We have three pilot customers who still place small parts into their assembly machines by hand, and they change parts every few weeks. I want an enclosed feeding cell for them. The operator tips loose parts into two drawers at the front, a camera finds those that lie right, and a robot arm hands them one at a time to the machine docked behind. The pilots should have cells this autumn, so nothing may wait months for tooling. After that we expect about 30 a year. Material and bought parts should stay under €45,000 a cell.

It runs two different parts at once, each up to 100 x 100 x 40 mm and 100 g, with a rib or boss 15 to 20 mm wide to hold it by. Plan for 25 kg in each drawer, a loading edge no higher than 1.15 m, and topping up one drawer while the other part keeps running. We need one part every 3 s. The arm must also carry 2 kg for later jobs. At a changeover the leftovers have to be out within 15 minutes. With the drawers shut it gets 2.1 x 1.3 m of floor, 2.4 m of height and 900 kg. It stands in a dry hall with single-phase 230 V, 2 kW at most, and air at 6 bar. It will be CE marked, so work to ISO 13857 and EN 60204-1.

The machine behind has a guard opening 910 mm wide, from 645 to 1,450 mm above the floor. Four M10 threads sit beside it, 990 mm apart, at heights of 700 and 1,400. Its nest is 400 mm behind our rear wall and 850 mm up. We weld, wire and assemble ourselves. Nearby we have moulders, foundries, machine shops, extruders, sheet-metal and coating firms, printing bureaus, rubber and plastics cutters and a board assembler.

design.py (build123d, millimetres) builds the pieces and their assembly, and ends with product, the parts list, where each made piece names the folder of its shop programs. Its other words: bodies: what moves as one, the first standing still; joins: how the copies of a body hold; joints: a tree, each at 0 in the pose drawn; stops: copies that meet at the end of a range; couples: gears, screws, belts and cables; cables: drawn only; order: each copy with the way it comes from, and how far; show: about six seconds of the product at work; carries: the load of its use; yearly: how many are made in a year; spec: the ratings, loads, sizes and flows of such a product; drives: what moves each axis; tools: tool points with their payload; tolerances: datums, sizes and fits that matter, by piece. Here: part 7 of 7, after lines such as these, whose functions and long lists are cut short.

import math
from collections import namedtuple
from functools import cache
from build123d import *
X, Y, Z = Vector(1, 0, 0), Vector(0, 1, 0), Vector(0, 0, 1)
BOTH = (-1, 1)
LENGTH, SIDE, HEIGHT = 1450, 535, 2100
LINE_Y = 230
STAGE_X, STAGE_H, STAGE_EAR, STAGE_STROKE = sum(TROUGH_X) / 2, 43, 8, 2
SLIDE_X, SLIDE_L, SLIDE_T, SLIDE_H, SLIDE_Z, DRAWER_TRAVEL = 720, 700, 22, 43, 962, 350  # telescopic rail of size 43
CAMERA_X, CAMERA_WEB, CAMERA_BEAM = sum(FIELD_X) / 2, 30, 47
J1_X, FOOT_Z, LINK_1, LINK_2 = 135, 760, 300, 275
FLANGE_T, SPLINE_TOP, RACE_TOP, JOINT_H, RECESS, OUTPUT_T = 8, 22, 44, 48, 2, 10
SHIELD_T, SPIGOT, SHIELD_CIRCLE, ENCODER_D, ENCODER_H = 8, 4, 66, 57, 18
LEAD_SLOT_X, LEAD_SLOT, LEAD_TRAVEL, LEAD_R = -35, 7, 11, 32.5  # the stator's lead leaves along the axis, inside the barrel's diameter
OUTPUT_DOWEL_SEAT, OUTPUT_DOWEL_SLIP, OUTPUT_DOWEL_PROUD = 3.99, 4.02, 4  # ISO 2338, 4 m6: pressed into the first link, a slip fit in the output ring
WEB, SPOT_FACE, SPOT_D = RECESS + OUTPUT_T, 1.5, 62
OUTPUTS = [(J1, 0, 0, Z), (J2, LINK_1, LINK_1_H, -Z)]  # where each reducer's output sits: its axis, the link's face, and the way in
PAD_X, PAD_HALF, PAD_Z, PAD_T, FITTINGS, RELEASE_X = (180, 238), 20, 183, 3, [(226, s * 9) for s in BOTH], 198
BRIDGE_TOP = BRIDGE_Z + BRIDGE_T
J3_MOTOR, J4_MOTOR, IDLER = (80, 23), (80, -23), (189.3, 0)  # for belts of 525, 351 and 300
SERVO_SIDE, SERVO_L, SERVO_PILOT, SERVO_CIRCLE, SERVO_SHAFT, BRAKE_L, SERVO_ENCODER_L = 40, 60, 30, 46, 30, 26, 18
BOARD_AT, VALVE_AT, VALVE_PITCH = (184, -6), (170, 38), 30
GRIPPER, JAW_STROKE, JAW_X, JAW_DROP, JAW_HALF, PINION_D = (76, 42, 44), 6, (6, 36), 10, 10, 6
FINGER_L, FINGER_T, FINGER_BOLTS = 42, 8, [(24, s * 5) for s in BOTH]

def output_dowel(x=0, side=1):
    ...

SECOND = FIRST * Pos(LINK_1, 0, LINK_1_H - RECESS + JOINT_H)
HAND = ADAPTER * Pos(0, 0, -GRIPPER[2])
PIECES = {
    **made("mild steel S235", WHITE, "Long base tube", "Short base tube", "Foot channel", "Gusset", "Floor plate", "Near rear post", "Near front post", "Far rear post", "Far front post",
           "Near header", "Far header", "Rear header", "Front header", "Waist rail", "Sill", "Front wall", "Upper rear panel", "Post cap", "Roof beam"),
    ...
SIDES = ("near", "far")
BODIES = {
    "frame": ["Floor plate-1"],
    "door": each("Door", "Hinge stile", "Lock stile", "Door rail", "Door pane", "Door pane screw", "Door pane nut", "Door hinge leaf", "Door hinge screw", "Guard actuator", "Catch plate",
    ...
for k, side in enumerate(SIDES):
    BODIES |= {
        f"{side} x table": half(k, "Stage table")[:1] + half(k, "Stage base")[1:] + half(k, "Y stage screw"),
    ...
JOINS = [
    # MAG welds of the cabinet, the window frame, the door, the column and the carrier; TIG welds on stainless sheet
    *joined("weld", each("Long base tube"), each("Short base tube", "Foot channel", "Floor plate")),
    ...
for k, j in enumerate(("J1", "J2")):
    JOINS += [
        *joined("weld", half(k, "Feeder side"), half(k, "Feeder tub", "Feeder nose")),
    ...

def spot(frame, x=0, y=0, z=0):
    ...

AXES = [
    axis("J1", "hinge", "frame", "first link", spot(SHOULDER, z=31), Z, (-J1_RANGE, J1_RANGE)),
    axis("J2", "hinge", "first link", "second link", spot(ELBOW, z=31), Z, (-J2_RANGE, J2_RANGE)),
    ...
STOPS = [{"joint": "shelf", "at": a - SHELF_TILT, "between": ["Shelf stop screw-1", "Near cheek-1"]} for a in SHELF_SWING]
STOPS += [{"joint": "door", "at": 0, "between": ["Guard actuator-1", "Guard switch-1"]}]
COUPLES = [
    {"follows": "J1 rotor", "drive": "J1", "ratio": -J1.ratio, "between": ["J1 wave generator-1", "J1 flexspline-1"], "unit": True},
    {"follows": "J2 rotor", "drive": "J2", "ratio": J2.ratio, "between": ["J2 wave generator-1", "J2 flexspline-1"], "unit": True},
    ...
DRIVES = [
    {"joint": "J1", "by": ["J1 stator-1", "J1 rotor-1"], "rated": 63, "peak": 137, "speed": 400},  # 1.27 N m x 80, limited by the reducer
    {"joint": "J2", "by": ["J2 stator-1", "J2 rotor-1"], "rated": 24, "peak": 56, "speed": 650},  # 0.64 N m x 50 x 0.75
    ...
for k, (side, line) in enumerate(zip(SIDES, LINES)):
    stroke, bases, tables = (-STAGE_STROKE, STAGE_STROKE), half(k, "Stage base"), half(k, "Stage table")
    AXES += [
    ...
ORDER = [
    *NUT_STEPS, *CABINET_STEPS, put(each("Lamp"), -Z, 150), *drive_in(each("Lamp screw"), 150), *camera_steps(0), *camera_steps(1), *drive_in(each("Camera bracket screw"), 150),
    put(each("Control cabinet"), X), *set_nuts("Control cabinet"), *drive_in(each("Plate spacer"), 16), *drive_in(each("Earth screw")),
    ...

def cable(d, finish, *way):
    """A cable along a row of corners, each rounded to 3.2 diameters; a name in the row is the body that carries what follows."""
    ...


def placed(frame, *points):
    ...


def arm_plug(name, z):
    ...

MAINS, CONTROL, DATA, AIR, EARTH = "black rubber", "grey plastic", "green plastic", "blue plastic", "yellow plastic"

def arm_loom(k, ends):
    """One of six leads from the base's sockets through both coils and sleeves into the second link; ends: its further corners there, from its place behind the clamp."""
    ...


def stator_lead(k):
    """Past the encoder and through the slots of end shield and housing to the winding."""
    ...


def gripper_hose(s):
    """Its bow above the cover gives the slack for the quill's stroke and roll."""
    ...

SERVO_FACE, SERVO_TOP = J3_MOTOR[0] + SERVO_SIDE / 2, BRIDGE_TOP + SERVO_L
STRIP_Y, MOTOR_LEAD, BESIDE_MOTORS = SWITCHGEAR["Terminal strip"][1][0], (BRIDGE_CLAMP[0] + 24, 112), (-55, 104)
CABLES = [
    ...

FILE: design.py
    *[cable(5, MAINS, *arm_loom(k, lambda last: placed(SECOND, (MOTOR_LEAD[0], y, MOTOR_LEAD[1]), (SERVO_FACE, y, MOTOR_LEAD[1])))) for k, y in ((2, J3_MOTOR[1]), (5, J4_MOTOR[1]))],
    cable(5, MAINS, *arm_loom(3, lambda last: placed(SECOND, last + X * 17, (last.X + 17, *BESIDE_MOTORS), (-15, *BESIDE_MOTORS), (-LEAD_R - 10, -30, BESIDE_MOTORS[1]))),
          *stator_lead(1)),
    cable(4, AIR, *arm_loom(4, lambda last: placed(SECOND, *[(VALVE_AT[0] - 7, VALVE_AT[1], z) for z in (last.Z, BRIDGE_TOP + 24)]))),
    *[gripper_hose(s) for s in BOTH],
    cable(4, CONTROL, "second link", *placed(SECOND, (ENCODER_D / 2, 0, 74), (42, 0, 74), (42, 0, 100), (SERVO_FACE + 15, 0, 100)), *arm_plug("J2", 100)),
    *[cable(3, CONTROL, "second link", *placed(SECOND, *start), *arm_plug(name, start[-1][2])) for name, start in {
        "J3": [(SERVO_FACE + dx, J3_MOTOR[1], SERVO_TOP + BRAKE_L + 9) for dx in (0, 15)],
        "J4": [(SERVO_FACE + dx, J4_MOTOR[1], SERVO_TOP + 9) for dx in (0, 15)],
        "brake": [(SERVO_FACE + dx, J3_MOTOR[1] - 12, SERVO_TOP + 13) for dx in (0, 15)],
        "valve": [(VALVE_AT[0] + 23, VALVE_AT[1], z) for z in (BRIDGE_TOP + 24, 106)]}.items()],
    cable(3, CONTROL, "second link", *placed(SECOND, (RELEASE_X, 0, PAD_Z - 6), (RELEASE_X, 0, 160)), *arm_plug("release", 140)),
]


def reach_for(x, y):
    """The angles of shoulder and elbow that put the quill over a place on the near (y < 0) or far plate."""
    side, out = math.copysign(1, -y), math.hypot(x - J1_X, y)
    elbow = math.acos((out ** 2 - LINK_1 ** 2 - LINK_2 ** 2) / (2 * LINK_1 * LINK_2))
    shoulder = math.atan2(abs(y), J1_X - x) - math.atan2(LINK_2 * math.sin(elbow), LINK_1 + LINK_2 * math.cos(elbow))
    return {"J1": round(side * math.degrees(shoulder)), "J2": round(side * math.degrees(elbow))}


def move(seconds, joints):
    return {"move": joints, "seconds": seconds}


def pick(y, roll):
    """The arm folds to pass the rear posts, takes a part off the plate and sets it down behind the cell."""
    folded_in = {"J1": math.copysign(20, -y), "J2": math.copysign(140, -y)}
    return [move(0.4, {**folded_in, "J3": 0}), move(0.35, {**reach_for(CAMERA_X, y), "J4": roll}), move(0.25, {"J3": -126}), move(0.1, {"grip": 4}), move(0.25, {"J3": 0}),
            move(0.35, {**folded_in, "J4": 0}), move(0.4, {"J1": 0, "J2": 0}), move(0.2, {"J3": -100}), move(0.1, {"grip": 0})]


SHOW = [
    move(0.6, {"near drawer": DRAWER_TRAVEL}), move(0.6, {"near drawer": 0}), move(0.6, {f"{side} belt": 135 for side in SIDES}),
    *[move(0.06, {f"{side} shake {way}": throw for way in "xyz"}) for side in SIDES for throw in (STAGE_STROKE, -STAGE_STROKE, STAGE_STROKE, -STAGE_STROKE, 0)],
    *pick(-LINE_Y, 200), *pick(LINE_Y, -200), move(0.2, {"J3": 0}),
]

# Each output's recess is bored, and its dowel hole reamed, in one set-up, so that pilot and dowel go in together.
OUTPUT_FITS = [{"at": [*place, face + inward.Z * deep / 2], "d": d, "size": "H7", "position": 0.04} for joint, x, face, inward in OUTPUTS
               for place, d, deep in (((x, 0), joint.race + 0.04, RECESS), (output_dowel(x, inward.Z)[0], OUTPUT_DOWEL_SEAT, WEB))]

product = {
    "name": "Camera-guided bulk feeding cell",
    "yearly": 30,
    "pieces": PIECES,
    "bodies": BODIES,
    "joins": JOINS,
    "joints": AXES,
    "stops": STOPS,
    "couples": COUPLES,
    "drives": DRIVES,
    "tools": [{"on": "Gripper body-1", "at": spot(HAND, z=8 - JAW_DROP - FINGER_L), "payload_kg": 2}],
    "cables": CABLES,
    "order": ORDER,
    "tolerances": {"First link": {"features": OUTPUT_FITS}},
    "show": SHOW,
    "carries": [{"on": [f"Slider bed-{k + 1}"], "newtons": 250} for k in range(2)] + [{"on": ["Shelf-1"], "newtons": 30}],
    "spec": {
        "size": [None, None, HEIGHT],
        "grams": 707000,
        "volts": 230,
        "watts": 2000,
    },
}
